**What and who for**
- A robotic lawn mower for private gardens that finds its way by camera, without a boundary wire.
- Our buyers gave up on wire-guided mowers because of the digging. We sell under our own brand and have it made under contract.

**Volume and cost**
- 20,000 a year.
- Ex-works cost of about €230, for a shelf price of €799.
- House colours on the visible parts, without painting.

**Work**
- 700 m² mown within two days, in 12 hours of daylight a day.
- 1.5 hours of mowing on a charge.
- Cut at least 160 mm wide. The owner sets its height, from 25 mm or lower to 50 mm or higher.
- Slopes up to 35%.

**Size and handling**
- At most 720 mm long, 460 mm wide and 300 mm high, to pass under garden benches.
- At most 11 kg. It is carried by one hand, with a 100 N lift.
- Blades and battery changed with a cross-head screwdriver.

**Environment and safety**
- Outdoors from spring to autumn, 5 to 40 °C, in full sun. Owners hose it down, so IPX5.
- EN 50636-2-107 for robotic mowers: manual stop, lifting, obstacles and access to the blades.

**Must work with**
- Our existing charging station. The mower enters nose first. Two spring contacts, 126 mm apart and 175 mm above the ground, grip fins 2 mm thick. It supplies 21.4 V at 1.25 A.
- Our magnetic strip for closing off flower beds, which gives about 100 µT at the mower's belly.

**Maker**
- A plastics moulder that also assembles garden appliances.
- Its presses take no moulding longer than 600 mm.
- One line on one shift, so a mower must leave it every five to six minutes.

## Design

**What the lawn asks**

I start with area. At 20 m/min and a 180 mm cut, 1.5 h covers 20 × 0.18 × 90 = 324 m². I take off 30% for overlap and turns, which leaves 227 m². A 4 Ah pack needs at least 4 / 1.25 = 3.2 h in the dock, so three runs and two charges take 10.9 h of daylight or more and mow 680 m². Two days do it with room to spare, and I don't need a second cutting disc.

I budget 45 W on average. Five lithium-ion cells in series, two abreast, hold 5 × 3.6 V × 4 Ah = 72 Wh, or 1.6 h.

I plan on 9.5 kg, or 93 N. A 35% slope pulls back with 31 N, and I allow 14 N for drag in the grass. On 220 mm wheels that is 45 × 0.11 / 2 = 2.5 N m for each of two driven wheels.

**Three feet on the grass**

Four driven wheels would grip best. Two more gearmotors of 0.65 kg bring me to 10.8 kg before their flanges and wheels, and they strain the cost aim. Two rear wheels that drive and steer, with one caster in the nose, always stand on three points and need no suspension.

Each wheel gets a 42 mm brushless planetary gearmotor, 100:1, rated at 3.4 N m against the 2.5 needed. Its own bearings carry the wheel. Half the weight at the tyre's middle, 47.5 mm outside the motor's face, makes 47 N × 47.5 mm = 2.2 N m, which I must confirm with the supplier. A cold-formed stainless hub takes the torque from the shaft's flat to the wheel through a 22 mm hexagon. One M5 screw clamps it metal to metal.

The caster's bent 8 mm stem stands 372 mm ahead of the axle. Its wheel sweeps back to 310 mm, and the blades reach forward to 242 mm, so they never meet. The whole mower stays at 640 mm.

**A dry box in a loose coat**

Sealing the outer body would mean sealing every seam between covers, panels, handle and stop bar. Instead I put motors, battery and main electronics in a closed chassis and let water run through the body around it. The tub and its lid squeeze a 5 mm foam cord into a 3.5 mm groove, with 14 screws. O-rings seal the motor flanges, and lip seals the turning hubs and the height stem. The caster turns in a blind tower and needs no seal. A membrane vent lets the box breathe. Camera and keypad have small sealed rooms of their own.

The upper body would be 634 mm long in one piece, and the presses stop at 600. I split it into a front shell and a rear cover, with top cover, side panels and wheel arches on them. The split also lets me mould grey panels and a red stop bar in their own colours, so nothing is painted.

**The blade and its height**

A 50 W motor drives the disc directly at 3,000 rpm. A belt would add a second shaft, bearings and a tensioner. Three thin blades swing on shoulder screws, so they fold back from a stone. Each weighs about 2.6 g with its middle 72 mm out, and pulls with 0.0026 × 0.072 × 314² = 18 N.

A second motor could set the height, but the cost aim rules it out, because owners change it a few times a year. A dial turns a drum with a helical ramp of 50 mm lead, which lifts a finger on the motor's cup by 40 mm in 288°. I set the drum beside the cup. Above it, the ramp would stand on a cup that already reaches 200 mm when raised, and the 300 mm limit is close.

The finger pushes about 39 mm off the cup's axis, in a guide that holds at least 52 mm of it. Dry plastic at a friction of 0.3 would eat 2 × 0.3 × 39 / 52 = 45% of the lift, so the guide is greased. The ramp is too steep to hold by itself. Some 26 N of weight and bellows turn it back with 26 × 50 / 2π = 0.21 N m. A ball pressed with 21 N into 45° dimples at 14 mm radius holds 0.3 N m.

The shield rides with the motor, so its rim stays about 9 mm below the blades at every height. It is open toward the nose, where the blades lie 239 mm behind the bumper.

**Seeing, touching, stopping**

One camera gives no distance from a single picture. A bought stereo module with 68 mm between its lenses does. It sits 225 mm up and looks down by 17°, so its middle ray meets the lawn 0.74 m ahead. Two magnetometers on a board in the nose look for the magnetic strip.

The bumper slides back 6 mm against two springs and moves a magnet toward a sensor. It leads the shell by that travel. It slides fore and aft only, so a touch on the flank must show in wheel current and in a motion sensor, which the electronics don't include yet.

The red stop bar tips by 8° and swings a magnet away from two Hall switches inside the sealed lid. Its springs push with 5 N each, 18 mm from the pivot, so a press in the middle, 22 mm from it, starts to tip the bar at 10 × 18 / 22 = 8 N. The caster drops 10 mm when the nose is lifted, and does the same at a second pair. A present field means run, so a lost magnet or a broken wire stops the mower. One switch of each pair cuts motor power without the software.

**Materials and moulds**

At 20,000 a year, moulds pay for all large pieces. What the sun sees is mostly ASA. Tub, lid, handle, cup and shield are glass-filled polypropylene. Motor flanges and disc are glass-filled polyamide. Most walls are 2 to 3 mm, and most screw bosses stand in the direction of draw. The tub needs a slide for each motor port. The cup is moulded lying down, so its sliding face has no draft. Drum and caster sleeve are acetal, because they rub. Blades are stamped and hardened, gaskets die cut, the bellows EPDM.

**One every five minutes**

The chassis is built first: caster, drives, height unit, cutter, boards, lid. With the battery opening, the cutter's well and the vent plugged, it is tested for leaks while the body is assembled beside it. Three sealed plugs on the lid join the two, with enough slack to connect them while the body hangs 150 mm above. Twelve screws from below hold it. Then come dial, bumper, guards, bellows, shield, disc, battery and wheels, and last the blades. The cutter's cable has a loop for the 40 mm of travel. The battery comes down with its lid, on a lead long enough to unplug.

**Check against the brief**

- Volume: the moulds suit 20,000 a year. The line's pace is to be tested.
- Presses: met, the longest mouldings are the tub and its lid with 583 mm.
- Cost: not costed, so the €230 isn't shown until parts, moulding and assembly are priced. Hand-set height, direct cutter drive, two driven wheels and unpainted mouldings serve it.
- House colours without paint: no moulding is painted. The shades are still to be matched to the brand's samples.
- 700 m² in two days: met by calculation, up to 680 m² a day.
- 1.5 h of mowing: 1.6 h by calculation with a new pack. That is only 7% over, on a guessed 45 W. An aged pack will fall short. Before release the pack needs 2.5 Ah cells of the same size, for 5 × 3.6 V × 5 Ah = 90 Wh, or 2 h. To be tested.
- Cut: met, 180 mm wide and 20 to 60 mm high in nine steps.
- 35% slope: torque is met straight uphill, 2.5 of 3.4 N m. With the centre of mass estimated 85 mm ahead of the axle and 130 mm up, the tyres need a grip of about 0.6. Wet grass is to be tested, and whether the lift stop stays quiet on the climb.
- Size: met, 640 × 413 × 267 mm. Mass: 9.5 kg estimated, to be weighed.
- 100 N at the handle: the rear pair of screws pulls with 100 × 105 / 48 = 219 N, 110 N each, on about 13 mm of thread. The cover under them is to be tested.
- Screwdriver service: met for blades and battery, with cross-head screws throughout: three for the blades, four for the battery lid, two for the strap.
- IPX5, 5 to 40 °C and sun: to be tested. Charging is blocked outside 0 to 45 °C.
- EN 50636-2-107: missed for a lift at the tail, where the handle sits. The caster then stays pressed in, and only the motion sensor still to be added could notice the tilt. A 35% slope tilts the mower too, by 19.3°. A tilt switch that stays quiet there would let the drive wheels rise 348 × sin 19.3° = 115 mm about the trailing caster before it cuts. So before release the tail needs a lift sensor of its own that cuts motor power without the software, wherever the tail is gripped. I still have to work out how both drive wheels can drop on springs when the tail is lifted, and how their motors then stay sealed in the tub. The model doesn't have this sensor yet. The rest of the standard is to be tested, above all access to the blades and the time they take to stop.
- Charging station: met in position and thickness, with 2 mm fins 126 mm apart that cross the 175 mm height. Its 21.4 V leaves 0.4 V over a full pack for diode, shunt, MOSFET and leads. Whether that fills the pack must be worked out, or the diode replaced by one with less drop. Magnetic strip: to be tested beside running motors.

A weak spot I accept: the blades leave 117 mm uncut along a wall. Two more stay open. The dial may need 0.7 to 0.9 N m, which is stiff for some hands, so owners must try it and its grip may have to grow. On a 35% climb the caster carries only about 10 N against its 4.6 N lift spring, so a jolt or a hard start there, or steeper ground, may trip the lift stop. I must move mass toward the nose or soften that spring, and work out the hardest start it then bears.

design.py (build123d, millimetres) builds the pieces and their assembly, and ends with product, the parts list, where each made piece names the folder of its shop programs. Its other words: bodies: what moves as one, the first standing still; joins: how the copies of a body hold; joints: a tree, each at 0 in the pose drawn; holds_by: the pair that keeps a setting, or hand, or load; lifted: off the floor for this move; flexible: thin and springy; stops: copies that meet at the end of a range; followers: pushed along until they touch; rolls: how it runs on the floor; springs: their two ends; cables: drawn only; order: each copy with the way it comes from, and how far; show: about six seconds of the product at work; along: threaded on before the wire is fixed; yearly: how many are made in a year; spec: the ratings, loads, sizes and flows of such a product; drives: what moves each axis. Part 1 of 3:

FILE: design.py
"""Robotic lawn mower with a stereo camera. The rear axle lies over the origin, the nose at -x, the left side at -y."""
import functools
import math

from build123d import *


# Outlines are the right half, from the tail to the nose, as (x, y, corner radius).
SKIN = 2.5  # wall of the covers
SHELL = 2.8  # wall of the body shell, bumper and handle
WALL = 3  # wall of the chassis
TRIM = 2  # wall of the dial and the wheel covers
LAND = 0.4  # a rim stands so far past its mould's parting
BOSS, PILOT, CLEAR = 8, 3.2, 4.5  # boss, its hole and the clearance hole of the 3.9 screws
SMALL_BOSS, SMALL_PILOT, SMALL_CLEAR = 6, 2.35, 3.4  # the same for the 2.9 screws
TOWER = 15  # top of a hollow screw tower
GLUE = 0.2  # a glued seat is so much wider than what it holds
ROOT = 0.8  # radius at the root of ribs and bosses; walls meet with a radius of half their thickness
SHUT_OFF = 4  # an edge at which a mould's halves shut on each other leans by so many degrees

# Body shell
NOSE = [(-325, 199.5, 110), (-398, 162, 200), (-460, 107, 72), (-482.5, 0, 360)]
FLARE = [(-96, 201, 0), (-153, 197, 10), (-187, 181, 12)]
PLATFORM = 196
DECK = [  # rim, foot of the swell, edge of the platform
    ((-90, 197, 124), (-90, 160, 150), (-90, 88)), ((-150, 197, 128), (-150, 164, 151), (-150, 88)),
    ((-195, 182, 142), (-195, 167, 151.5), (-195, 88)), ((-241, 189, 145), (-238, 172, 152.5), (-235, 88)),
    ((-292, 195, 146), (-286, 177, 153), (-275, 90)), ((-340, 191, 147), (-320, 168, 154), (-308, 92)),
    ((-378, 175, 147.5), (-348, 151, 156), (-334, 94)), ((-415, 150, 148), (-374, 130, 158), (-354, 95)),
    ((-451, 117, 148), (-398, 104, 162), (-367, 89)), ((-466, 88, 148), (-414, 76, 168), (-371, 72)),
    ((-475, 46, 148), (-423, 40, 171), (-372, 39)), ((-477, 0, 148), (-425, 0, 171), (-372, 0))]
SWELL = [(-414, 108, 152), (-399, 103, 168.5), (-384, 100.5, 180), (-367, 99, 190.5), (-347, 98.5, 200), (-331, 98, 203), (-319, 97, 186)]  # crest under the panel's tip
SHELL_HEM = [(-520, 111.5), (-300, 111), (-232, 114), (-216, 111), (-180, 81), (-172, 62), (-158, 56), (-80, 56)]
WHEEL_GAP = [(-112, 40), (-108, 62), (-109, 70), (-115, 88), (-116.4, 106), (-118, 125), (-113, 150), (-111, 220)]  # the skirt's edge leans 4 degrees at least
FIN_Y, FIN_T, FIN_FOOT, FIN_SCREW = 63, 2, 156, (-414, 10)
FIN_BLADE = [(-438, 164), (-438, 173), (-416, 190), (-404, 189), (-403, 181)]
FIN_INSERT = (4, 6)  # brass insert for the M3 screw
DOCK_EYE = (-389, -373, 14, 186.5)  # recess before the camera: from, to, half width, floor
NOSE_LABEL = (-428, -409, 32)

# Top cover: x, crown, upper crease, lower crease, edge
HOOD = [(-410, 251.3, 74, 248.6, 93, 216.5, 95, 196.4), (-371, 252.2, 74, 249.4, 92.5, 219.5, 94.8, 196.6), (-350, 252.6, 74, 249.8, 92, 221.5, 94.6, 199),
        (-320, 253.2, 74, 250.4, 91, 225, 93.4, 209), (-280, 254, 74, 251.2, 89, 229.5, 90.8, 219), (-240, 254.8, 74, 252, 86.5, 234, 87.7, 226),
        (-200, 255.6, 74, 252.7, 84.5, 238, 85.3, 231.5), (-150, 256.5, 74, 253.6, 82, 243, 82.6, 237), (-100, 257.3, 74, 254.5, 79.8, 248, 80.3, 242),
        (-50, 258, 74, 255.3, 78, 251.5, 78.5, 245.5), (-10, 258.4, 74, 255.7, 77.2, 253, 77.7, 247.5)]
HOOD_LIP = [(-409, 262), (-383, 218.5), (-368, 189)]
SEAM_X = -17.5  # top cover and side panels end here, stop bar and handle begin
DIAL_X, DIAL_D, DIAL_FLOOR, DIAL_TOP, DIAL_ZERO = -208, 76, 248, 267, 162
BADGE = (-334, -296, 44)
KEYPAD, KEYPAD_Z = [(-33, 52, 5), (-104, 52, 12)], 252.5
KEY_X, KEY_YS, DISPLAY = -47, (-33, -11, 11, 33), (-92, -68, 30)
KEY_SPAN = 18  # the hole over which the film flexes at each key
RAIN = [(-85, 63), (-73, 63)]
COVER_SCREWS, COVER_SEAT = [(-290, 55), (-130, 63), (-42, 63)], 238
DIAL_HEM, DIAL_SOCKET = DIAL_FLOOR + 1.2, (244, 252, 12)  # socket on the stem: from, to, across its flats

# Side panel: x, upper edge, shoulder, floor of the scoop, ledge, lower edge
PANEL = [(-395, 90, 174, 104, 167, 108, 164.5, 114, 160.5, 122, 155), (-380, 95, 186, 108, 176.5, 112, 173.5, 116, 170.5, 121, 166),
         (-368, 96, 195, 112, 181.5, 116, 178, 121, 174, 128, 168), (-350, 96, 205, 120, 185.5, 124, 182, 131, 175, 141, 164.5),
         (-320, 94.5, 215, 132, 186, 136, 182.5, 150, 171.5, 164, 160), (-285, 92, 223.5, 139.5, 185.5, 142.5, 182, 162, 169.5, 176, 158.5),
         (-260, 90, 228, 133, 196, 139, 181, 160, 169, 174, 158), (-230, 88, 232, 130, 203, 137, 180, 156, 168.5, 171, 157.5),
         (-188, 85.5, 236.5, 127, 212, 133, 179, 150, 168, 166, 157), (-130, 82.5, 242.5, 123, 222.5, 129, 177, 143, 167.5, 162, 156),
         (-80, 80.5, 247, 119.5, 231.5, 127, 176, 140, 167, 160, 155), (-17, 79, 251.5, 116, 241.5, 122, 176, 138, 167, 158, 155),
         (20, 79, 253, 114.6, 245, 119, 176, 136, 167, 156, 155), (60, 72, 254, 109, 247, 113, 176, 132, 167, 152, 155)]
PANEL_EDGE = [(SEAM_X - 0.3, 158, 0), (-111, 160.5, 0), (-300, 180, 70), (-376, 123, 30), (-387.5, 105, 9), (-345, 101.5, 100)]
PANEL_SCREWS = [(-300, 116, 188), (-150, 103, 213), (-52, 97, 226)]

# Wheel arch: circles across y as (y, centre x, centre z, radius)
ARCH = [(108, 14, 50, 193.5), (128, 15, 63, 180), (146, 18, 82, 161), (168, 21, 99, 140)]
ARCH_PLAN = [(50, 100, 0), (48, 122, 8), (20, 163, 12), (-140, 161, 0), (-140, 100, 0)]
ARCH_LIP, ARCH_RIB = 8, (-25, 20, 140, 227)  # rib: from, to, y and lower edge
ARCH_SCREWS = [(-68, 132, 203), (2, 129, 227)]

# Rear cover, handle, stop bar, guards
TAIL_FRONT, TAIL_HEM, TAIL_KNEE, WELL_HEM = -106, 117, 163, 146
TAIL = [(156.5, 92, 12), (131, 136, 24), (-130, 136, 0)]
TAIL_TOP = [(90, 72, 12), (68, 108, 16), (-130, 108, 0)]
NECK, NECK_Z = [(57, 0, 200), (46, 68, 4), (55, 79, 6), (53, 102, 8), (-26, 104, 8)], 226
GRILLE_RIBS, GRILLE_PITCH, GRILLE_X, PLATE_Z, NECK_RIBS = 22, 8.2, 158.8, (126, 151), (29, 37)
HANDLE = [(119, 0, 170), (107, 72, 60), (58, 111.5, 70), (-40, 116.3, 0)]
HANDLE_EYE = [(92, 0, 110), (80, 51, 35), (40, 79, 40), (-50, 79, 0)]
HANDLE_Z = (229, 241.5, 251.5)
HANDLE_SCREWS = [(-5, 95), (43, 90)]
STOP = [(50, 0, 95), (27, 69, 20), (SEAM_X + 0.6, 77.5, 4)]
STOP_SHOULDER, STOP_TOP, STOP_BROW = 257, 266.5, 50
STOP_PIVOT, STOP_SWING, STOP_HEM, STOP_EARS, STOP_PIN = (-8, 240), 8, 233.3, (63.2, 69.8), (4, 16, 76.4)  # pin: diameter, length, y of its head
STOP_POST, STOP_SEAT, STOP_FINGER, STOP_MAGNET = (10, 42), 228, (-5, 10.6), 190  # finger: x and diameter
GUARD = [(145, 119, 3), (154, 138, 6), (154, 178, 6), (138, 196, 6), (121, 196, 6), (119, 137, 3)]
GUARD_TOP, GUARD_SCREWS = 123, [(112, 112), (127, 100)]

# Bumper
BUMPER_HEM, BUMPER_CREASE, BUMPER_TOP, BUMPER_END, BUMPER_COMB = 58.5, 94, 108, -180, 55
BUMPER_TRAVEL, BUMPER_POSTS, BUMPER_SPRING, BUMPER_MAGNET = 6, [(-300, 122.5), (-434, 50)], (-450, 30), -434.5  # it leads the shell by its travel
BUMPER_RIB_PITCH = 4.6

# Camera
BEZEL_X, CAMERA_Z, CAMERA_FACE, CAMERA_TILT, LENS_Y, POD = -365, 225, -379, 17, 34, (124, 36)
BEZEL_SCREWS = [(-70, 228), (70, 228), (0, 203.2)]
CAMERA_BACK, CAMERA_FEET, CAMERA_EAR, VISION_EAR, VISION_Z, CAMERA_LEAD = -331, (-323, 47), 52, 36, 222, (-61, 213)
VISION_X, SPREADER, THERMAL_PAD = CAMERA_BACK - 12, (24, 16, 11.5), 2  # the pad is squeezed to 1.5
SINK, SINK_FINS, SINK_SCREW, SINK_GAP, SINK_WINDOW = (80, 40, 3), (7, 18, 2.2, 1.4), 24.5, 1, (30, 20)  # fins: pitch, height, root and tip

# Drive wheels; heights are from the tyre's inner face
AXLE_Z, WHEEL_Y, TYRE_W, TREAD_R, RIM_R, LUGS = 110, 159, 43, 101, 95.3, 24
SPOKE_AT, LUG_AT, WEB = 86, 4, (29, 32)
TYRE_GRIP, RIM_BEAD = 2, (25, 1.2)  # the tyre is stretched so far over the rim, and snaps over a bead at this height
WHEEL_WINDOW = [(25.5, 21, 2), (30.5, 14, 2), (68.5, 13.5, 2.5), (65, 26, 2.5), (28.5, 34, 2)]

# Chassis
TUB = [(130, 85, 16), (95, 112, 20), (-345, 112, 40), (-420, 55, 30)]
TUB_FLOOR, NOSE_FLOOR, BAY_FLOOR, RIM_Z, LID_TOP, FLANGE = 83, 99, 102, 146, 175, 16.5
NOSE_STEP, BAY_STEP = -292, 39
LID_DOME = [(127, 84, 14), (94, 109, 18), (-330, 109, 36), (-399, 30, 24)]
LID_TOWER, LID_TOWER_Z = [(-110, 42, 30), (-238, 42, 30)], 224
LID_TURRET, LID_TURRET_Z, LID_CHAMFER = [(11, 56, 6), (-17, 56, 6)], 188, (22, 10)
LID_SCREWS = [(140.5, 62), (50, 122.5), (-50, 122.5), (-122, 122.5), (-215, 122.5), (-330, 122.5), (-430.5, 18)]
SHELL_SCREWS = [(-165, 122.5), (-260, 122.5), (-365, 110)]
TAIL_SCREWS = [(140.5, 28), (78, 122.5), (-92, 122.5)]
CORD, CORD_GROOVE, CORD_OUT = 5, 3.5, 1.8
SOCKET_X, SOCKETS, SOCKET_D, PLUG_TOP = -275, {"Camera": (-26, 4), "Keypad": (0, 9), "Charge": (26, 2)}, 13, 52  # sealed sockets in the lid, as y and poles
VENT = (60, 50)
BATTERY_BOX, BATTERY_Z, BATTERY_SCREWS = [(129, 86, 8), (43, 86, 8)], 72, [(59, 69), (113, 69)]
GASKET, GASKET_STOP = (3, 2), 7.5  # free and squeezed; the collars that limit the squeeze
PACK, PACK_X, STRAP_Y = (70, 104, 42), 86, 60
PACK_SOCKET = (18, -30, 7)
MAIN_BOARD, MAIN_X, MAIN_Z, MAIN_SCREWS = (130, 180), -5, 136, [(-63, 83), (-63, 29), (29, 83)]
NOSE_BOARD, NOSE_X, NOSE_Z, NOSE_SCREW, NOSE_PLUG = (20, 68), -403, 113, 29, 14
STRIP_BOARD, STRIP_X, STRIP_SCREW, STRIP_PLUG = (16, 200), -335, 62, 45
HALL_BOARD, HALL_SCREW, HALL_PLUG, LIFT_Z, STOP_BOARD = (18, 72), 23, 32, 166.5, (-3, 182.4)
KEY_BOARD, KEY_BOARD_X, KEY_BOARD_Z, KEY_SCREWS = (70, 104), -68, 241.1, [(-39, 46), (-97, 46)]
KEY_ROOM = [(-32, -52.8, 3.5), (-32, 52.8, 3.5), (-66, 52.8, 5), (-66, 69, 3.5), (-104, 69, 3.5), (-104, -52.8, 3.5)]  # whole outline of the sealed room round board and electrodes
KEY_COVER_Z, KEY_COVER_PLAY, KEY_FLANGE = (228, 235, 238.5), 0.25, 2.6  # the room's cover: heights of floor, flange and spigot
KEY_COVER_SCREWS, KEY_EAR, KEY_POST_TOP = [(-24.5, 46), (-111.5, 46)], 4, 243.5  # its posts meet the top cover's bosses, and limit the squeeze
KEY_WALL, KEY_GASKET, KEY_LEAD_X, GROMMET_HOLE = 1.3, (2, 1.3), KEY_BOARD_X + 8, 12.5  # wall at its rim; gasket free and squeezed
PCB = 1.6
PLUGS = {"left": (-61, -56), "cutter": (-61, 0), "right": (-61, 56), "battery": (8, 82), "charge": (42, 82), "nose": (-42, -83), "lift": (10, -83),
         "camera": (45, -72), "keypad": (-40, -29), "stop": (-40, 29)}

# Wheel drive
MOTOR_FACE, MOTOR_D, MOTOR_LENGTH, MOTOR_PCD, MOTOR_PILOT = 133, 42, 118.5, 35, 26
MOTOR_SHAFT, CUTTER_SHAFT = (10, 27, 20, 5), (8, 18.5, 14.5, 4)  # diameter, length, length of the flat and thread in the end
PAD_Y, FLANGE_SCREWS, HUB_AF, HUB_Y = 122, [(29, 19), (-29, 19), (-29, -19), (29, -19)], 22, (136, 147, 188)
HUB_SEAT, HUB_SPIGOT, WHEEL_BORE, SHAFT_TAP, SHAFT_FLAT, SHAFT_PLAY = 15, 10, 10.5, 12, 1, 0.06

# Cutter at its lowest, and the height unit
DISC_X, CUT_Z, DISC_R, BLADE_R, BLADE, LIFT = -152, 20, 79, 62.5, (35, 18, 0.6), 40
SHIELD_R, SHIELD_HEM, SHIELD_TOP = 130, 11, 41
SHIELD_SEAT, SHIELD_RIB, SHIELD_ROOT = 45, 6.5, (4, 30, 45)  # root: the roof is so thick out to the first radius, and tapers to its wall at the second
CUP_R, CUP_Z, CUTTER_PCD, FOLLOWER = 30, (42.5, 160), 35, (4, 121)
WELL, WELL_Z, GUIDE_Z = [(-100, 52, 50), (-240, 52, 40)], 108, 166
GUIDE_R = 33.6
DRUM_R, DRUM_Z, DIAL_TURN, DIAL_STEPS, DETENT_R, STEM_D, STEM_SEAL = 20, WELL_Z + WALL + 0.7, 288, 9, 14, 16, 30
DRUM_BORE, STEM_BORE = 15.2, 16.5  # the drum runs on the tub's post and in the lid with 0.3 of play
STEM_FLOOR, STEM_WINDOW = 230.5, (233.3, 238, 4.3)  # the stem is shut under the window in which the dial catches: from, to, half width
DISC_Z, DISC_PCD, DISC_HUB = CUT_Z + 3, 24, (34, 8, 18, 7, 14, 2.5)  # hub: flange, boss and spigot as diameter and length
BLADE_TIP, BLADE_HOLE, BLADE_BEVEL = 27, 5.3, 20  # the tips cut a circle of 180

# Caster
CASTER_X, CASTER_R, CASTER_W, TRAIL, CASTER_DROP = -372, 38, 48, 24, 10
STEM, STEM_TOP, STEM_ARM, STEM_SIDE, STEM_BEND = 8, 158, 82, 36, 12
SLEEVE_Z, SLEEVE_D, SLEEVE_BORE, SLEEVE_SCREW, CASTER_ROOF = (107, 142), 22, 8.2, 16, 164
STEM_PIN, STEM_WASHER, BEARING_SEAT = (2.5, 16), (8.4, 16, 1.6), 10.95  # seats for the wheel's 608 bearings

# Springs as wire, outer diameter, active coils, free length and fitted length
STOP_SPRING, BUMPER_COIL, DETENT_SPRING, LIFT_SPRING = (1, 16.5, 4, 37, 28.5), (0.9, 9, 9, 34.5, 30.6), (0.9, 5.6, 9, 20, 16.5), (0.7, 11.8, 4, 18, 6)
BALL, DIMPLE = 6, 2.8

# Magnets as diameter and height, all with the south pole down, so that the field points up through each Hall board, whose chips face up
MAGNETS = {"Stop": (8, 5), "Lift": (8, 5), "Bumper": (10, 5)}


def mirrored(points):
    """Each point of the right side, and its twin on the left."""
    return [(p[0], side * p[1], *p[2:]) for p in points for side in (1, -1)]


def whole(half):
    """A right half and its mirror image as one outline, anticlockwise."""
    return [*half, *((x, -y, *more) for x, y, *more in half[::-1] if y)]


def polar(radius, angle):
    return radius * math.cos(math.radians(angle)), radius * math.sin(math.radians(angle))


def inset(points, by):
    """An anticlockwise outline moved inward, with its corner radii."""
    moved = []
    for a, p, b in zip([points[-1], *points], points, [*points[1:], points[0]]):
        u, v = Vector(p[0] - a[0], p[1] - a[1]).normalized(), Vector(b[0] - p[0], b[1] - p[1]).normalized()
        way = Vector(-u.Y - v.Y, u.X + v.X) / (1 + u.dot(v))
        radius = max(p[2] - math.copysign(1, u.cross(v).Z) * by, 0.3) if len(p) > 2 and p[2] else 0
        moved.append((p[0] + way.X * by, p[1] + way.Y * by, radius))
    return moved


def outline(points, z=0, by=0):
    """Lines and corner arcs round the points, at a height."""
    points, corners, edges = inset(points, by), [], []
    for a, p, b in zip([points[-1], *points], points, [*points[1:], points[0]]):
        at = Vector(p[0], p[1], z)
        u, v = (Vector(a[0], a[1], z) - at).normalized(), (Vector(b[0], b[1], z) - at).normalized()
        half = math.radians(u.get_angle(v)) / 2
        reach = p[2] / math.tan(half)
        corners.append((at + u * reach, p[2] and at + (u + v).normalized() * (p[2] / math.sin(half) - p[2]), at + v * reach))
    for (start, middle, end), following in zip(corners, [*corners[1:], corners[0]]):
        if isinstance(middle, Vector):
            edges.append(Edge.make_three_point_arc(start, middle, end))
        edges.append(Edge.make_line(end, following[0]))
    return Wire(edges)


def stack(points, *levels, on=Plane.XY):
    """A ruled body through one outline at several (height, inset)."""
    return Solid.make_loft([on * outline(points, z, by) for z, by in levels], ruled=True)


def lean(length, draft):
    return abs(length) * math.tan(math.radians(draft))


def drafted(points, z0, z1, by=0, draft=1, on=Plane.XY):
    """A prism that has the outline at z0, and narrows toward z1."""
    return stack(points, (z0, by), (z1, by + lean(z1 - z0, draft)), on=on)


def oblong(x0, x1, y0, y1, radius=0):
    return [(x1, y0, radius), (x1, y1, radius), (x0, y1, radius), (x0, y0, radius)]


def centred(length, width, radius=0):
    return oblong(-length / 2, length / 2, -width / 2, width / 2, radius)


def block(x0, x1, y0, y1, z0, z1):
    return Solid.make_box(x1 - x0, y1 - y0, z1 - z0, Plane((x0, y0, z0)))


def blended(points):
    """An outline whose corners are smooth blends of about their radii."""
    return Wire([Edge.make_spline([e @ 0, e @ 0.5, e @ 1], [e % 0, e % 1]) if e.geom_type == GeomType.CIRCLE else e for e in outline(points).edges()])


def turned(profile, x=0, y=0, on=Plane.XY):
    """A profile of (radius, height), or (radius, height, corner radius), revolved about an upright axis."""
    rim = Plane.XZ * blended(profile) if any(p[2:] for p in profile) else Wire.make_polygon([(r, 0, z) for r, z in profile])
    return on * (Pos(x, y) * Solid.revolve(Face(rim), 360, Axis.Z))


def pin(x, y, d, z0, z1, draft=0.6, on=Plane.XY):
    """A round pin or hole of diameter d at z0 that narrows toward z1; a negative draft widens it."""
    return turned([(0, z0), (d / 2, z0), (d / 2 - lean(z1 - z0, draft), z1), (0, z1)], x, y, on)


def rod(x, y, d, z0, z1, on=Plane.XY):
    return pin(x, y, d, z0, z1, 0, on)


def boss(x, y, z0, z1, d=BOSS, hole=PILOT, on=Plane.XY):
    """A screw boss with its free end at z0."""
    grow = lean(z1 - z0, 0.55)
    return turned([(hole / 2 + 0.05, z0), (d / 2, z0), (d / 2 + grow, z1), (hole / 2 + 0.05 - grow, z1)], x, y, on)


def tower(x, y, top, foot, depth, d=TOWER):
    """A hollow screw tower, at a depth under its skin."""
    return pin(x, y, d - 2 * depth, top - depth, foot, -1.5)


def across(profile, y0=-260, y1=260):
    """A side view of (x, z) drawn across the mower."""
    return Solid.extrude(Face(Wire.make_polygon([(x, y0, z) for x, z in profile])), (0, y1 - y0, 0))


def under(line, rise=0, floor=0):
    """All that lies under a line of the side view."""
    return across([*((x, z + rise) for x, z in line), (line[-1][0], floor), (line[0][0], floor)])


def row_at(rows, x):
    """A table's row at x, on curves that never overshoot its values."""
    k = min(max(sum(row[0] <= x for row in rows) - 1, 0), len(rows) - 2)
    rates = [[(v - u) / (b[0] - a[0]) for u, v in zip(a, b)] for a, b in zip(rows, rows[1:])]
    slopes = [rates[0], *([2 * p * q / (p + q) if p * q > 0 else 0 for p, q in zip(a, b)] for a, b in zip(rates, rates[1:])), rates[-1]]
    step = rows[k + 1][0] - rows[k][0]
    t = (x - rows[k][0]) / step
    return [(1 + 2 * t) * (1 - t) ** 2 * a + t * (1 - t) ** 2 * step * p + t * t * (3 - 2 * t) * b + t * t * (t - 1) * step * q
            for a, b, p, q in zip(rows[k], rows[k + 1], slopes[k], slopes[k + 1])]


def evenly(rows, count, past=0):
    first, last = rows[0][0] - past, rows[-1][0] + past
    return [row_at(rows, first + (last - first) * k / (count - 1)) for k in range(count)]


def onward(a, b, length):
    """The point so far past b, on the line from a."""
    return tuple(q + (q - p) * length / math.dist(a, b) for p, q in zip(a, b))


def creases(body, above=0, below=300, inside=False):
    """A body's sharp edges between two heights, or its sharp inside corners."""
    sides, found = {}, []
    for face in body.faces():
        for edge in face.edges():
            sides.setdefault(edge, []).append((face, edge))
    for (first, edge), (second, _) in (pair for pair in sides.values() if len(pair) == 2):
        if above < (edge @ 0.5).Z < below:
            a, b = first.normal_at(edge @ 0.5), second.normal_at(edge @ 0.5)
            if a.get_angle(b) > 30 and (a.cross(b).dot(edge % 0.5) < 0) == inside:
                found.append(edge)
    return found


def rounded(body, radius, above=0, below=300):
    """The body with a radius on its edges. Those of a room are the inside corners of its moulding."""
    return body.fillet(radius, creases(body, above, below))


def filled(body, radius, above=0, below=300):
    """The body with a radius in its inside corners."""
    return body.fillet(radius, creases(body, above, below, inside=True))


def roots(body, *heights):
    """The rings in which round posts meet the floors and ceilings at these heights."""
    return [edge for z in heights for edge in creases(body, z - 0.01, z + 0.01, inside=True) if edge.is_closed]


def left_hand(piece):
    with BuildPart() as part:
        add(piece)
        mirror(about=Plane.XZ, mode=Mode.REPLACE)
    return part.part


# A moulding's form is given at a depth under its skin: 0 is the outside, and its wall is the room inside.

@functools.cache
def deck_form(depth):
    """The sloping deck: a cone from the rim to the foot of the swell blends into a steeper one up to the platform."""
    columns = []
    for rim, foot, edge in DECK:
        rim, foot, edge = (Vector(x, y, z - depth * k) for (x, y, z), k in ((rim, 1.1), (foot, 1.25), ((*edge, PLATFORM), 1.3)))
        skirt = rim + (rim - foot) * (18 / (rim - foot).length)
        top = foot + (edge - foot) * ((PLATFORM - depth - foot.Z) / (edge.Z - foot.Z))
        a, b = foot + (rim - foot) * 0.4, foot + (top - foot) * 0.2
        column = Vector(skirt.X, skirt.Y, 20), skirt, (skirt + a) / 2, a, (a + 2 * foot + b) / 4, b, b + (top - b) / 3, top + (b - top) / 3, top
        columns.append([tuple(p) for p in column])
    wires = []
    for ring in map(whole, zip(*columns)):
        curve = Edge.make_spline([Vector(p) for p in ring], parameters=[float(k) for k in range(len(ring))])
        wires.append(Wire([curve, Edge.make_line(ring[-1], ring[0])]))
    return Solid(Shell([Face(wires[0]), *Shell.make_loft(wires[:2], ruled=True).faces(), *Shell.make_loft(wires[1:]).faces(), Face(wires[-1])])).fix()


@functools.cache
def shell_skin(depth):
    band = stack(whole(FLARE + NOSE), (40 - depth, depth - 1.8), (200, depth + 1))
    skin = deck_form(depth).intersect(band).solids()[0]
    if depth in (0, SHELL):
        skin = skin.fillet(SHELL / 2 if depth else 3, [e for e in skin.edges() if 120 < e.bounding_box().min.Z and e.bounding_box().max.Z < 149.5 and e.center().X < -99])
    crests = [Plane.YZ * outline([(y + 36, z - 34 - depth, 0), (y, z - 1.3 * depth, 9 - depth), (y - 32, z - 34 - depth, 0)], x) for x, y, z in SWELL]
    swell = Solid.make_loft(crests)
    return skin.fuse(swell, swell.mirror(Plane.XZ))


@functools.cache
def shell_form(depth):
    towers = [tower(x, y, z, 150, depth) for x, y, z in mirrored([*PANEL_SCREWS[:2], *((*p, COVER_SEAT) for p in COVER_SCREWS[:2])])]
    x0, x1, half, floor = DOCK_EYE
    form = shell_skin(depth).fuse(*towers).cut(drafted(oblong(x0, x1, -half, half, 3), floor - depth, 205, -depth, -2))
    return form if depth else form.fillet(SHELL / 2, roots(form, PLATFORM))


def wheel_gap():
    return across([*WHEEL_GAP, (-60, WHEEL_GAP[-1][1]), (-60, WHEEL_GAP[0][1])])


def fin_screws():
    return [(FIN_SCREW[0], y + FIN_SCREW[1]) for y in (FIN_Y, -FIN_Y)]


def camera_feet():
    return mirrored([CAMERA_FEET])


def camera_pilots():
    return [pin(x, y, PILOT + 0.1, PLATFORM + 1, PLATFORM - 12) for x, y in camera_feet()]


@functools.cache
def make_body_shell():
    slope = Plane(((FIN_BLADE[0][0] + FIN_BLADE[-1][0]) / 2 - 1, 0, 170.6), x_dir=(1, 0, 0.45), z_dir=(-0.45, 0, 1))
    with BuildPart() as room:
        add(shell_form(SHELL))
        add([boss(x, y, RIM_Z + WALL, PLATFORM - 1) for x, y in mirrored(SHELL_SCREWS)], mode=Mode.SUBTRACT)
        add([boss(x, y, FIN_FOOT + FIN_T, 185, BOSS, FIN_INSERT[0] - 0.1) for x, y in fin_screws()], mode=Mode.SUBTRACT)
        add([pin(x, y, BOSS, PLATFORM - 14, PLATFORM, -0.6) for x, y in camera_feet()], mode=Mode.SUBTRACT)
    with BuildPart() as shell:
        add(shell_form(0))
        add([drafted(oblong(-25, 25, y - 4.5, y + 4.5, 4), -4.5, 1.6, -1.6, 28, slope) for y in (FIN_Y, -FIN_Y)])  # frames round the fins
        add(drafted(oblong(*NOSE_LABEL[:2], -NOSE_LABEL[2], NOSE_LABEL[2], 2), 165, 185, 0, -3).cut(deck_form(0).translate((0, 0, -0.5))), mode=Mode.SUBTRACT)  # seat of the label
        add([rod(x, y, 10, PLATFORM - 1, PLATFORM + 0.5) for x, y in camera_feet()])
        add(room.part, mode=Mode.SUBTRACT)
        add([under(SHELL_HEM), wheel_gap()], mode=Mode.SUBTRACT)
        add(drafted([(-100, -48, 0), (-100, 48, 0), (-246, 48, 32), (-246, -48, 32)], PLATFORM - 6, PLATFORM + 3, 0, 0), mode=Mode.SUBTRACT)  # opening for the lid's tower
        add([block(FIN_BLADE[0][0] - 0.3, FIN_BLADE[-1][0] + 0.3, y - FIN_T / 2 - 0.15, y + FIN_T / 2 + 0.15, 150, 190) for y in (FIN_Y, -FIN_Y)], mode=Mode.SUBTRACT)
        add([rod(x, y, CLEAR, z - 5, z + 1) for x, y, z in mirrored([*PANEL_SCREWS[:2], *((*p, COVER_SEAT) for p in COVER_SCREWS[:2])])], mode=Mode.SUBTRACT)
        add(camera_pilots(), mode=Mode.SUBTRACT)
        add(drafted(oblong(CAMERA_BACK + 5, SOCKET_X + 15, -39, 39, 8), PLATFORM - 6, PLATFORM + 3, 0, 0), mode=Mode.SUBTRACT)  # opening for the plugs, and for air to the heat sink
    return shell.part


@functools.cache
def hood_skin(depth):
    sections = []
    for x, crown, *edge in evenly(HOOD, 16, depth):
        upper, lower, hem = edge[0:2], edge[2:4], edge[4:6]
        hem = onward(lower, hem, 8 + depth) if depth else hem
        half = [p[:2] for p in inset([hem, lower, upper, (0, 2 * crown - upper[1]), (0, hem[1])], depth)[:3]]
        right, left = [(x, y, z) for y, z in half], [(x, -y, z) for y, z in half]
        sides = Wire.make_polygon([*left[::-1], *right], close=False)
        sections.append(Wire([*sides.edges(), Edge.make_three_point_arc(right[2], (x, 0, crown - depth), left[2])]))
    hood = Solid.make_loft(sections)
    return hood.fillet(4 - depth, [e for e in hood.edges() if e.length > 300 and e.center().Z > 245 and abs(e.center().Y) < 76])


@functools.cache
def hood_form(depth):
    well = pin(DIAL_X, 0, DIAL_D + 3 + 2 * depth, DIAL_FLOOR - depth, 265, -25)
    keypad = drafted(whole(KEYPAD), KEYPAD_Z - depth, 265, -depth, -12)
    form = hood_skin(depth).cut(well, keypad)
    if depth == SKIN:
        return form.fillet(SKIN / 2, [e for e in creases(form, DIAL_FLOOR - SKIN) if abs((e @ 0.5).Y) < 60 and -260 < (e @ 0.5).X < -20])
    return form if depth else filled(form, SKIN / 2, DIAL_FLOOR - 0.1, DIAL_FLOOR + 0.1)


def hood_mouth():
    return across([*HOOD_LIP, (-430, HOOD_LIP[-1][1]), (-430, HOOD_LIP[0][1])])


def rain_seats():
    return [rod(x, y, 4.1, 247, 260) for x, y in RAIN]


def keypad_wall(top):
    """The wall round the keypad's board, and the bosses for its cover"""
    rim = KEY_COVER_Z[1] + KEY_GASKET[1]
    wall = drafted(KEY_ROOM, rim, top, -KEY_WALL, -0.55).cut(drafted(KEY_ROOM, rim, top, 0, 0.55))
    return [wall, *(boss(x, y, KEY_POST_TOP, top, SMALL_BOSS, SMALL_PILOT) for x, y in mirrored(KEY_COVER_SCREWS))]


@functools.cache
def make_top_cover():
    (x0, y), (x1, _) = RAIN
    with BuildPart() as room:
        add(hood_form(SKIN))
        add([boss(x, y, COVER_SEAT, 260) for x, y in mirrored(COVER_SCREWS)], mode=Mode.SUBTRACT)
        add([boss(x, y, KEY_BOARD_Z + PCB, 254, SMALL_BOSS, SMALL_PILOT) for x, y in mirrored(KEY_SCREWS)], mode=Mode.SUBTRACT)
        add([pin(x, y, 7.5, 248, 260, -0.6) for x, y in RAIN], mode=Mode.SUBTRACT)
        add(keypad_wall(260), mode=Mode.SUBTRACT)
    with BuildPart() as cover:
        add(hood_form(0))
        add([*(boss(x, y, COVER_SEAT, 250) for x, y in mirrored(COVER_SCREWS[1:])), *(boss(x, y, KEY_BOARD_Z + PCB, 251, SMALL_BOSS, SMALL_PILOT) for x, y in mirrored(KEY_SCREWS[:1]))])
        add(keypad_wall(251))
        add(room.part, mode=Mode.SUBTRACT)
        add([hood_mouth(), block(SEAM_X - 0.3, 0, -100, 100, 200, 270)], mode=Mode.SUBTRACT)
        add(drafted(oblong(*BADGE[:2], -BADGE[2], BADGE[2], 5), 250, 256, 0, -10).cut(hood_skin(0.6)), mode=Mode.SUBTRACT)  # seat of the badge
        add(drafted(whole(KEYPAD), KEYPAD_Z + 2, 262, -2, -12).cut(hood_skin(1)), mode=Mode.SUBTRACT)  # step round the keypad
        ridge = Pos((x0 + x1) / 2, y) * drafted(centred(3.4, 20), 254, 261, 0, 8)
        add(drafted(oblong(x0 - 7, x1 + 7, y - 5, y + 5, 4.5), 254.6, 260, 0, -15).cut(ridge), mode=Mode.SUBTRACT)  # rain pool, with a ridge between the electrodes
        add(rain_seats(), mode=Mode.SUBTRACT)
        add(rod(DIAL_X, 0, 30, 240, 250), mode=Mode.SUBTRACT)
        add([rod(KEY_X, y, KEY_SPAN, 245, 254) for y in KEY_YS], mode=Mode.SUBTRACT)
        add([pin(x, y, SMALL_PILOT + 0.08, KEY_BOARD_Z, KEYPAD_Z - 1.3, 0.55) for x, y in mirrored(KEY_SCREWS)], mode=Mode.SUBTRACT)
        add(drafted(oblong(*DISPLAY[:2], -DISPLAY[2], DISPLAY[2], 2), 245, 254, 0, 0), mode=Mode.SUBTRACT)
        for k in range(DIAL_STEPS):  # ticks of the height scale, 5 mm apart
            place = Pos(DIAL_X, 0) * Rot(0, 0, DIAL_ZERO + k * DIAL_TURN / (DIAL_STEPS - 1))
            x, y, _ = (place * Pos(47.5, 0)).position
            skin = row_at(HOOD, x)[1] - (row_at(HOOD, x)[1] - row_at(HOOD, x)[3]) * (y / HOOD[0][2]) ** 2
            add(place * block(45, 50, -0.7, 0.7, skin - 0.5, 260), mode=Mode.SUBTRACT)
    return cover.part


@functools.cache
def flank_form(depth):
    """The side panel's surface, larger than the panel."""
    sections = []
    for x, *sizes in evenly(PANEL, 30):
        upper, shoulder, floor, ledge, lower = zip(sizes[0::2], sizes[1::2])
        border = (ledge[0] + lower[0]) / 2, (ledge[1] + lower[1]) / 2 - 0.09 * math.dist(ledge, lower)
        inner, outer = onward(shoulder, upper, 12), onward(border, lower, 14)
        points = inset([(outer[0], 120), outer, border, ledge, floor, shoulder, inner, (inner[0], 120)], depth * (1.2 if x < -340 else 1.05))
        if depth == SKIN:  # the room is round behind the shoulder
            sections.append(Plane.YZ * outline([(y, z, SKIN * (k == 5)) for k, (y, z, _) in enumerate(points)], x))
        else:
            sections.append(Wire.make_polygon([(x, y, z) for y, z, _ in points]))
    return Solid.make_loft(sections)


@functools.cache
def arch_cone(depth):
    return Solid.make_loft([Wire.make_circle(r - depth, Plane((x, y, z), x_dir=(0, 0, -1), z_dir=(0, 1, 0))) for y, x, z, r in ARCH])


def panel_plan(depth):
    """Seen from above; the panel has a rim only on its outer side and round its tip."""
    inner = [(x, row_at(HOOD, x)[6] + 0.9, 0) for x in (-260, -200, -150, -100, SEAM_X - 0.3)]
    if depth:
        return [(0, 158, 0), *PANEL_EDGE[1:-1], (-352, 98, 0), (-340, 60, 0), (0, 60, 0)]
    return [*PANEL_EDGE, *inner]


@functools.cache
def panel_form(depth):
    return flank_form(depth).intersect(stack(panel_plan(depth), (140, depth - 0.8), (260, depth + 0.4))).solids()[0]


@functools.cache
def make_right_panel():
    with BuildPart() as room:
        add(panel_form(SKIN))
        add([boss(x, y, z, z + 28) for x, y, z in PANEL_SCREWS], mode=Mode.SUBTRACT)
    with BuildPart() as panel:
        add(panel_form(0))
        add(room.part, mode=Mode.SUBTRACT)
        add(arch_cone(SKIN - 1), mode=Mode.SUBTRACT)
        add(shell_skin(-0.3), mode=Mode.SUBTRACT)
    return panel.part


def make_left_panel():
    return left_hand(make_right_panel())


@functools.cache
def arch_form(depth):
    plan = [(x, y - 20 * bool(depth) * (y == 100), r) for x, y, r in ARCH_PLAN]
    return arch_cone(depth).intersect(drafted(plan, 140 - depth, 260, depth, 0.7)).solids()[0]


@functools.cache
def make_right_arch():
    x0, x1, rib, low = ARCH_RIB
    with BuildPart() as room:
        add(arch_form(SKIN))
        fillet([e for e in creases(room.part, 145) if (e @ 0.5).Y > ARCH[0][0] + 1], SKIN / 2)
        add([boss(x, y, z, z + 22) for x, y, z in ARCH_SCREWS], mode=Mode.SUBTRACT)
    with BuildPart() as arch:
        add(arch_form(0))
        add(room.part, mode=Mode.SUBTRACT)
        add(arch_cone(ARCH_LIP).cut(*[rod(x, y, 12, z - 1, 260) for x, y, z in ARCH_SCREWS]), mode=Mode.SUBTRACT)
        add(drafted(oblong(x0, x1, rib - 0.65, rib + 0.65), low, 250, 0, -0.55).intersect(arch_cone(SKIN / 2)).solids())
        add([flank_form(-0.3), block(-150, -100, 150, 170, 130, 155)], mode=Mode.SUBTRACT)
    return arch.part


def make_left_arch():
    return left_hand(make_right_arch())


def tail_towers():
    return mirrored([PANEL_SCREWS[2], *ARCH_SCREWS, (*COVER_SCREWS[2], COVER_SEAT)])


@functools.cache
def tail_form(depth):
    rings = [outline(whole(TAIL), 100 - depth, depth - 0.5), outline(whole(TAIL), TAIL_KNEE - 0.6 * depth, depth + 1.5), outline(whole(TAIL_TOP), PLATFORM - depth, 0.4 * depth)]
    tail = Solid.make_loft(rings, ruled=True)
    knee = [e for e in tail.edges() if abs(e.bounding_box().min.Z - rings[1].center().Z) < 0.01 and e.bounding_box().size.Z < 0.01 and e.center().X > -120]
    towers = [tower(x, y, z, 100 - depth if y > 125 or y < -125 else 180, depth, 13.5) for x, y, z in tail_towers()]
    towers += [tower(x, y, STOP_SEAT + SKIN, 220, depth, 24) for x, y in mirrored([STOP_POST])]
    tail = filled(tail.fillet(14 - depth, knee).fuse(drafted(whole(NECK), NECK_Z - depth, 185, depth, -1.5)), SKIN / 2 + depth, PLATFORM - SKIN - 1)
    if depth == SKIN:
        tail = tail.fillet(SKIN / 2, [e for e in creases(tail, PLATFORM - SKIN - 1) if e.center().X > -120])
    tail = tail.fuse(*towers)
    if depth == SKIN:
        return rounded(tail, SKIN / 2, STOP_SEAT - 0.1, STOP_SEAT + 0.1)
    return tail if depth else tail.fillet(SKIN / 2, roots(tail, PLATFORM, NECK_Z))


def tail_hem(rise=0):
    """All under the rear cover's rim: it is high in the wheel wells, and notched over the guards."""
    notches = [drafted(oblong(60, 170, y0, y1), 100, GUARD_TOP + 0.3 + rise, 0, SHUT_OFF) for y0, y1 in ((94.4, 260), (-260, -94.4))]
    return under([(-140, WELL_HEM), (62, WELL_HEM), (100, TAIL_HEM), (200, TAIL_HEM)], rise).fuse(*notches)


def grille():
    """Ribs over the knee of the tail, the plate with the label's seat, and short ribs under it; the outer ribs run past the plate."""
    half, (low, high) = GRILLE_RIBS * GRILLE_PITCH / 2 - 2, PLATE_Z
    band = across([(155.6, 110), (GRILLE_X + lean(low - 110, SHUT_OFF), 110), (GRILLE_X, low), (158, 158), (154.5, 165), (139, 173.8), (135, 171), (150, 164), (154, 158)], -half, half)
    ys = [(k + 1 - GRILLE_RIBS / 2) * GRILLE_PITCH for k in range(GRILLE_RIBS - 1)]
    upper = [drafted(oblong(120, 170, y - 1.8, y + 1.8), high, 180, 0, -1.2) for y in ys]
    ends = [drafted(oblong(120, 170, y - 1.1, y + 1.1), 105, high + 1, 0, -0.6) for y in (ys[0], ys[-1])]
    face = Plane((158.5, 0, 138), x_dir=(0, 1, 0), z_dir=(40, 0, 1))
    label = drafted(centred(2 * ys[-1] - 6, high - low - 3, 4), -0.2, 0.5, 0, -50, face)
    return band.cut(*upper, *ends, label, *[drafted(oblong(156.8, 170, y - 1.8, y + 1.8), low, 105, 0, -1.2) for y in ys[1:-1]])


def stop_slots():
    """The bar's posts and its finger swing forward in these."""
    finger, half = STOP_FINGER[0], STOP_FINGER[1] / 2 + 1.2
    slots = [drafted(oblong(x - 6, x + 4.3, y - 4.3, y + 4.3, 4.2), STOP_SEAT - 1, STOP_SEAT + 4, 0, -0.55) for x, y in mirrored([STOP_POST])]
    return [*slots, drafted(oblong(finger - half - 2.5, finger + half, -half, half, half - 0.1), NECK_Z - 4, NECK_Z + 1, 0, -0.55)]


def stop_lugs():
    """Two ears and a web for each pin of the stop bar."""
    x, z = STOP_PIVOT
    ears = [drafted(oblong(x - 4.5, x + 4.5, y - 1.2, y + 1.2, 0.5), z + 4.5, NECK_Z - 1, 0, -0.6) for _, y in mirrored([(x, y) for y in STOP_EARS])]
    return [*ears, *(drafted(oblong(x - 1, x + 1, *sorted(side * y for y in STOP_EARS)), z - 3.5, NECK_Z - 1, 0, -0.6) for side in (1, -1))]


def stop_pin_way(side, play, end=100):
    return rod(*STOP_PIVOT, STOP_PIN[0] + play, -side * (STOP_EARS[0] - 3), -side * end, Plane.XZ)


@functools.cache
def make_rear_cover():
    rise = (PLATFORM - TAIL_KNEE) / (TAIL[0][0] - 1.5 - TAIL_TOP[0][0])
    slope = Plane((TAIL_TOP[0][0], 0, PLATFORM), x_dir=(1, 0, -rise), z_dir=(rise, 0, 1))
    with BuildPart() as room:
        add(tail_form(SKIN))
        add([boss(x, y, RIM_Z + WALL, 190) for x, y in mirrored(TAIL_SCREWS)], mode=Mode.SUBTRACT)
    with BuildPart() as cover:
        add(tail_form(0))
        add(grille())
        add([Pos(x, y) * drafted(centred(1.6, 4.5, 0.6), NECK_Z - 0.5, PLATFORM - 1, 0, -0.6) for x, y in mirrored([(x, NECK[-1][1] - 0.5) for x in NECK_RIBS])])
        add([turned([(8.6, STOP_SEAT + 2), (10.4, STOP_SEAT + 2), (10.3, STOP_SEAT + 5), (8.7, STOP_SEAT + 5)], x, y) for x, y in mirrored([STOP_POST])])  # rims round the springs
        add(stop_lugs())
        add(room.part, mode=Mode.SUBTRACT)
        add([tail_hem(), block(-150, TAIL_FRONT, -200, 200, 0, 260)], mode=Mode.SUBTRACT)
        add(drafted(oblong(16, 42, -72, 72, 3), -0.6, 1, 0, -32, slope), mode=Mode.SUBTRACT)  # seat of the warning signs
        add([rod(x, y, CLEAR, z - 5, z + 1) for x, y, z in [*tail_towers(), *mirrored([(*p, NECK_Z) for p in HANDLE_SCREWS])]], mode=Mode.SUBTRACT)
        add([*stop_slots(), stop_pin_way(1, 0.1), stop_pin_way(-1, 0.1)], mode=Mode.SUBTRACT)
    return cover.part


@functools.cache
def handle_form(depth):
    hem, crease, top = HANDLE_Z
    eye = [*HANDLE_EYE[:-1], (HANDLE[-1][0] + 5, *HANDLE_EYE[-1][1:])]
    ridge = (top - depth + 0.45, -2.6) if depth == SHELL else (top - depth, -3.5 - 0.2 * depth)  # the room's roof runs on to the inner wall
    rings = [outline(whole(HANDLE), hem - 2 * depth, depth - 0.5), outline(whole(HANDLE), crease - 0.7 * depth, depth), outline(whole(eye), *ridge)]
    loop = Solid.make_loft(rings, ruled=True).cut(drafted(whole(HANDLE_EYE), 220, 260, -depth, -1.2))
    if depth == SHELL:
        return loop.fillet(SHELL / 2, [e for e in creases(loop, crease - SHELL) if e.bounding_box().size.Z < 1.5 and e.center().X > -30])
    return loop if depth else loop.fillet(2, [e for e in loop.edges() if e.center().Z > crease - 1 and e.bounding_box().size.Z < 1.5 and e.center().X > -35])


@functools.cache
def make_handle():
    with BuildPart() as handle:
        add(handle_form(0))
        add(handle_form(SHELL), mode=Mode.SUBTRACT)
        add(block(-60, SEAM_X + 0.1, -150, 150, 200, 270), mode=Mode.SUBTRACT)
        add([boss(x, y, NECK_Z, 252).intersect(handle_form(1.7)).solids()[0] for x, y in mirrored(HANDLE_SCREWS)])
    return handle.part


@functools.cache
def stop_form(depth):
    lower, upper = outline(whole(STOP), STOP_SHOULDER - 0.4 * depth, depth + 0.8), outline([(*p[:2], p[2] + 8) for p in whole(STOP)], STOP_TOP + 2 - 0.4 * depth, depth + 10)
    body = Solid.make_loft([outline(whole(STOP), STOP_HEM - depth, depth), lower, upper], ruled=True)
    crown = Solid.make_cylinder(520 - depth, 200, Plane((-100, 0, STOP_TOP - 520), x_dir=(0, 0, -1), z_dir=(1, 0, 0)))
    front = STOP[-1][0] + 1.1 * depth
    levels = ((STOP_SHOULDER - 1, 1, 5), (STOP_TOP + 2, 5.5, -3))
    brow = Solid.make_loft([outline(whole([(0, STOP_BROW + 7 + more - depth), (front + back, STOP_BROW + more - depth)]), z) for z, back, more in levels], ruled=True)
    bar, brow = (form.intersect(crown).solids()[0] for form in (body, brow))
    if not depth:
        bar = bar.fillet(2, [e for e in bar.edges() if e.bounding_box().min.Z > STOP_SHOULDER + 0.5])
    elif depth == SKIN:
        bar, brow = (form.fillet(SKIN / 2, [e for e in form.edges() if e.bounding_box().min.Z > STOP_SHOULDER + 0.5]) for form in (bar, brow))
    return bar.fuse(brow)


@functools.cache
def make_stop_bar():
    (d, high), (finger, tube) = MAGNETS["Stop"], STOP_FINGER
    with BuildPart() as room:
        add(stop_form(SKIN))
        add([boss(x, y, STOP_SEAT, 266) for x, y in mirrored([STOP_POST])], mode=Mode.SUBTRACT)
        add([turned([(6.5, 259), (8.3, 259), (8.4, 266), (6.4, 266)], x, y) for x, y in mirrored([STOP_POST])], mode=Mode.SUBTRACT)  # spring seats
        add([Pos(x, y) * Rot(0, 0, a) * drafted(oblong(2.5, 7, -0.7, 0.7), 254, 266, 0, -0.55) for x, y in mirrored([STOP_POST]) for a in range(0, 360, 90)], mode=Mode.SUBTRACT)  # they centre the springs
        add(boss(finger, 0, STOP_MAGNET, 266, tube, d - 0.6), mode=Mode.SUBTRACT)
    with BuildPart() as bar:
        add(stop_form(0))
        add([boss(x, y, STOP_SEAT, STOP_HEM + 1) for x, y in mirrored([STOP_POST])])  # the posts reach under the skirt
        add(boss(finger, 0, STOP_MAGNET, STOP_HEM + 1, tube, d - 0.6))  # the finger holds the magnet over the sealed lid, and swings it away when the bar is pressed
        add(room.part, mode=Mode.SUBTRACT)
        add(rod(finger, 0, d + GLUE, STOP_MAGNET - 1, STOP_MAGNET + high), mode=Mode.SUBTRACT)  # the seat is deeper than the magnet could drop
        add([stop_pin_way(side, 0.25) for side in (1, -1)], mode=Mode.SUBTRACT)
    return bar.part

@functools.cache
def guard_form(depth):
    body = stack(GUARD, (60 - depth, depth - 1.1), (GUARD_TOP - 1.8 - 0.6 * depth, depth), (GUARD_TOP - depth, 1.8 + 0.6 * depth))
    return body.cut(drafted([(149, 143, 3), (149, 175, 3), (136, 190, 3), (126, 190, 3), (125, 143, 3)], GUARD_TOP - 1 - depth, 130, 0, -10))


def guard_hem(rise=0):
    """The guard is open underneath, where its walls and ribs slope down toward the wheel"""
    inner = Solid.extrude(Face(Wire.make_polygon([(80, y, z + rise) for y, z in ((60, 108), (120, 108), (156, 70), (156, 40), (60, 40))])), (100, 0, 0))
    return under([(80, 75), (132, 76), (152, 101), (180, 103)], rise).fuse(inner)


def guard_tab(z0, z1, by=0):
    return drafted([(102, 111, 4), (131, 88.5, 4), (143, 124, 0), (123, 139, 0)], z0, z1, by, 1)


def guard_relief(rise=0):
    """The room under the tab. It gives the wall there its draft, and leans at its sides"""
    room = drafted([(101.5, 111), (131.2, 88), (142.3, 120.9), (120.3, 136.1)], GUARD_TOP - SKIN + rise, 50, 0, -SHUT_OFF)
    return room.intersect(drafted([(70, 110), (140, 60), (164.3, 105.7), (98.3, 151.3)], GUARD_TOP - SKIN + rise, 50, 0, -0.6)).solids()[0]


@functools.cache
def make_right_guard():
    ribs = (148, 156, 164, 172)
    with BuildPart() as room:
        add(stack(GUARD, (60 - SKIN, SKIN - 1.1), (GUARD_TOP - 1 - SKIN, SKIN)))
        add([drafted(oblong(110, 165, y - 1.2, y + 1.2), GUARD_TOP, 70, 0, 0.55) for y in ribs[:3]], mode=Mode.SUBTRACT)
        fillet(creases(room.part, 75), SKIN / 2)
    with BuildPart() as guard:
        add(guard_form(0))
        add(guard_relief(), mode=Mode.SUBTRACT)
        add(guard_tab(GUARD_TOP - SKIN, GUARD_TOP))
        add([Pos(x, y) * Rot(0, 0, a) * drafted(oblong(0, 34.5, -1.15, 1.15), GUARD_TOP - 1, 108.6, 0, 0.55) for x, y, a in ((105.8, 112.3, 53.1), (130, 92.6, 71.3))])  # ribs under the tab
        fillet([e for e in creases(guard.part, 110, GUARD_TOP - 2, inside=True) if e.distance_to((131.3, 128.5, GUARD_TOP - SKIN)) < 10.5], SKIN / 2)  # between those ribs
        add([pin(x, y, 7.8, GUARD_TOP - SKIN, GUARD_TOP - 5, -1) for x, y in GUARD_SCREWS], mode=Mode.SUBTRACT)  # flat seats for the screws' heads
        add([drafted(oblong(153, 156.5, y - 2, y + 2), 95, 118) for y in ribs])
        add(room.part, mode=Mode.SUBTRACT)
        add(guard_hem(), mode=Mode.SUBTRACT)
        add([rod(x, y, CLEAR, 118, 130) for x, y in GUARD_SCREWS], mode=Mode.SUBTRACT)
    return guard.part


def make_left_guard():
    return left_hand(make_right_guard())


def bumper_plan(past=0):
    return inset(whole([(BUMPER_END + past, 181.4 - past * 0.138, 0), *((x - BUMPER_TRAVEL, y, r) for x, y, r in NOSE)]), 1)


def bumper_chamfer(depth):
    return stack(bumper_plan(60), (BUMPER_CREASE - 10, 1.28 * depth - 8), (BUMPER_CREASE + 20, 1.28 * depth + 16))


@functools.cache
def bumper_form(depth):
    band = stack(bumper_plan(20), (40 - depth, depth - 0.9), (BUMPER_TOP - depth, depth + 0.3))
    front = across([(-520, 90 - depth), (-274 + depth, 90 - depth), (-253 + depth, 109 - depth), (-253 + depth, 112), (-520, 112)])
    tab = drafted(oblong(-477.5, -461, -9, 9, 1.5), 90, BUMPER_TOP - 1.5 - depth, depth, 2)
    slope = across([(-240 - depth, 115 - depth), (-226 - 0.3 * depth, 108.5 - depth), (-215 - 0.5 * depth, 103 - depth), (-150, 48 - 1.35 * depth), (-150, 115)])
    if depth < SHELL:
        return band.cut(front.cut(bumper_chamfer(depth), tab), slope)
    room = band.cut(slope)
    room = room.fillet(SHELL / 2, [e for e in creases(room, BUMPER_HEM) if e.length < 300]).cut(front.cut(bumper_chamfer(depth), tab))
    level = [e for e in creases(room, 90) if e.center().X < -262 and e.bounding_box().size.Z < 0.2]
    return room.fillet(SHELL, [e for e in level if not BUMPER_CREASE < e.center().Z < BUMPER_TOP - SHELL - 0.1])


def bumper_hem(rise=0):
    return under([(-520, BUMPER_COMB), (-340, BUMPER_COMB), (-329, BUMPER_HEM), (-140, BUMPER_HEM + 2)], rise)


def bumper_ribs():
    """Fine ribs over the chamfer, and along the lower edge of the nose."""
    rim, ribs = outline(bumper_plan(20)), []
    nose = rim.param_at_point(rim.closest_points(Vertex(-500, 0, 0))[0])
    upper = across([(0.5, 94), (0.55, 96.1), (9.3, 107), (11.5, 107), (1.5, 94)], -0.9, 0.9)
    lower = across([(-1.7, 50), (0.5, 50), (0.5, 62), (-1.5, 59.5)], -0.9, 0.9)
    middle = across([(-1.7, 50), (0.5, 50), (0.5, 62), (-1.5, 59.5)], -2.2, 2.2)
    for k in range(-70, 71):
        at = nose + k * BUMPER_RIB_PITCH / rim.length
        place = Plane(rim.position_at(at), x_dir=Vector(0, 0, 1).cross(rim.tangent_at(at)), z_dir=(0, 0, 1))
        ribs += [place * upper] * (place.origin.X < -286 and abs(k) > 2) + [place * (lower if k else middle)] * (place.origin.X < -345)
    return ribs


@functools.cache
def make_bumper():
    (x, y), seat = BUMPER_SPRING, (MAGNETS["Bumper"][0] + GLUE) / 2
    with BuildPart() as bumper:
        add(bumper_form(0))
        add(bumper_ribs())
        add(turned([(seat, BUMPER_TOP + 3), (seat + 1.5, BUMPER_TOP + 3), (seat + 1.6, BUMPER_TOP - 1), (seat, BUMPER_TOP - 1)], BUMPER_MAGNET))
        add(bumper_form(SHELL), mode=Mode.SUBTRACT)
        add([bumper_hem(), block(BUMPER_END, -100, -260, 260, 0, 120)], mode=Mode.SUBTRACT)
        middle = whole([(-150, 168, 0), (-264, 168, 8), (-282, 114, 8), (-351, 114, 40), (-427, 56, 30)])
        add(drafted(middle, 50, 115, 0, 0), mode=Mode.SUBTRACT)
        add([drafted(oblong(px - 3.5 - BUMPER_TRAVEL, px + 3.5, py - 4.25, py + 4.25, 3.4), 100, 115, 0, 0) for px, py in mirrored(BUMPER_POSTS)], mode=Mode.SUBTRACT)
        for side in (y, -y):  # a window for each spring, with a tongue inside the coils
            add(block(x, -420, side - 5.2, side + 5.2, 100, 115).cut(block(x - 1, x + 10, side - 3, side + 3, 99, 116)), mode=Mode.SUBTRACT)
    return bumper.part


FRONT = Plane.YZ  # for what is drawn along the mower: (y, z) across, x as its height
CAMERA_PLANE = Plane((CAMERA_FACE, 0, CAMERA_Z), x_dir=(0, -1, 0), z_dir=(-polar(1, CAMERA_TILT)[0], 0, -polar(1, CAMERA_TILT)[1]))


@functools.cache
def pod_form(depth):
    length, height = POD
    pod = drafted(oblong(-length / 2, length / 2, CAMERA_Z - height / 2, CAMERA_Z + height / 2, height / 2 - 0.5), BEZEL_X - 1 + 2 * depth, -395, depth, 1.2, FRONT)
    return pod.cut(CAMERA_PLANE * block(-80, 80, -40, 40, -1.25 * depth, 40))


def window_outline():
    return oblong(1.9 - POD[0] / 2, POD[0] / 2 - 1.9, 1.4 - POD[1] / 2, POD[1] / 2 - 1.4, POD[1] / 2 - 2)


@functools.cache
def make_camera_bezel():
    plate = whole([(PLATFORM + 0.3, -91.6, 1), (218.7, -89.5, 1), (246.4, -72.1, 1), (249.1, 0, 0)])
    collar = FRONT * Pos(*BEZEL_SCREWS[2]) * drafted([(6, -6, 5.9), (6, 5, 0), (-6, 5, 0), (-6, -6, 5.9)], BEZEL_X - 2, BEZEL_X - 6.5, 0, 1.5)  # round the lower screw
    with BuildPart() as room:
        add(pod_form(SKIN))
        add([boss(y, CAMERA_Z, BEZEL_X, -385, SMALL_BOSS, SMALL_PILOT, FRONT) for y in (CAMERA_EAR, -CAMERA_EAR)], mode=Mode.SUBTRACT)
    with BuildPart() as bezel:
        add(drafted([(-y, z, r) for z, y, r in plate], BEZEL_X, BEZEL_X - SKIN, on=FRONT))
        add(pod_form(0))
        add(collar.cut(FRONT * Pos(*BEZEL_SCREWS[2]) * drafted(oblong(-4, 4, -4, 12, 3.9), BEZEL_X, BEZEL_X - 8, 0, -1.5)))
        add(room.part, mode=Mode.SUBTRACT)
        add(drafted(window_outline(), -1, 1, -0.1, -19, CAMERA_PLANE), mode=Mode.SUBTRACT)
        add([rod(y, CAMERA_Z + 0.8, 20, -390, -370, FRONT) for y in (LENS_Y, -LENS_Y)], mode=Mode.SUBTRACT)
        add([rod(y, z, SMALL_CLEAR, BEZEL_X - 3, BEZEL_X + 1, FRONT) for y, z in BEZEL_SCREWS], mode=Mode.SUBTRACT)
    return bezel.part


def make_camera_window():
    with BuildPart() as window:
        extrude(Face(outline(window_outline())), 1, dir=(0, 0, 1))
    return window.part


def housing_outline():
    return oblong(-77, 77, PLATFORM + 0.15, 244, 13)


@functools.cache
def housing_form(depth):
    return drafted(housing_outline(), BEZEL_X + 1 - depth, CAMERA_BACK - depth, depth, 0.6, FRONT)


@functools.cache
def make_camera_housing():
    x, y = CAMERA_FEET
    with BuildPart() as housing:
        add(housing_form(0))
        for side in (y, -y):
            add(drafted(oblong(side - 7, side + 7, PLATFORM + 0.44, PLATFORM + 3.36), CAMERA_BACK - 1, x + 6, 0, 0.55, FRONT))
        room = housing_form(SKIN)
        add(room.fillet(SKIN / 2, room.faces().sort_by(Axis.X)[-1].edges()), mode=Mode.SUBTRACT)
        add([boss(y, z, BEZEL_X, BEZEL_X + 15, SMALL_BOSS, SMALL_PILOT, FRONT) for y, z in BEZEL_SCREWS])
        add([turned([(0, BEZEL_X + 15), (3.14, BEZEL_X + 15), (3.32, CAMERA_BACK - 1), (0, CAMERA_BACK - 1)], y, z, FRONT) for y, z in BEZEL_SCREWS])
        ties = [oblong(-75.5, -72, 226.8, 229.2), oblong(72, 75.5, 226.8, 229.2), oblong(-1.2, 1.2, 197.8, 201.5)]
        add([drafted(tie, BEZEL_X + 2, CAMERA_BACK - 1, 0, -0.55, FRONT) for tie in ties])
        add([boss(side, VISION_Z, VISION_X, CAMERA_BACK - 1, SMALL_BOSS, SMALL_PILOT, FRONT) for side in (VISION_EAR, -VISION_EAR)])
        for side in (SINK_SCREW, -SINK_SCREW):  # blind bosses for the heat sink, whose pads limit the squeeze of its gasket
            add(pin(side, VISION_Z, SMALL_BOSS, CAMERA_BACK + SINK_GAP, CAMERA_BACK - 9, on=FRONT))
            add(pin(side, VISION_Z, SMALL_PILOT + 0.1, CAMERA_BACK + SINK_GAP + 1, CAMERA_BACK - 7, on=FRONT), mode=Mode.SUBTRACT)
        add(FRONT * Pos(0, VISION_Z) * drafted(centred(*SINK_WINDOW, 2), CAMERA_BACK - 4, CAMERA_BACK + 1, 0, 0), mode=Mode.SUBTRACT)
        add([rod(*CAMERA_LEAD, 12.2, CAMERA_BACK - 4, CAMERA_BACK + 1, FRONT), *housing_cores(), *housing_holes()], mode=Mode.SUBTRACT)
    return housing.part


def housing_holes():
    return [rod(x, y, CLEAR, PLATFORM, PLATFORM + 4) for x, y in camera_feet()]


def housing_cores():
    """The three long bosses are cored from the back."""
    return [pin(y, z, 3, CAMERA_BACK + 1, BEZEL_X + 16.5, on=FRONT) for y, z in BEZEL_SCREWS]


def make_camera_gasket():
    with BuildPart() as gasket:
        extrude(Face(outline(housing_outline()), [outline(housing_outline(), 0, 3.8)]), 1.5, dir=(0, 0, 1))
    return gasket.part
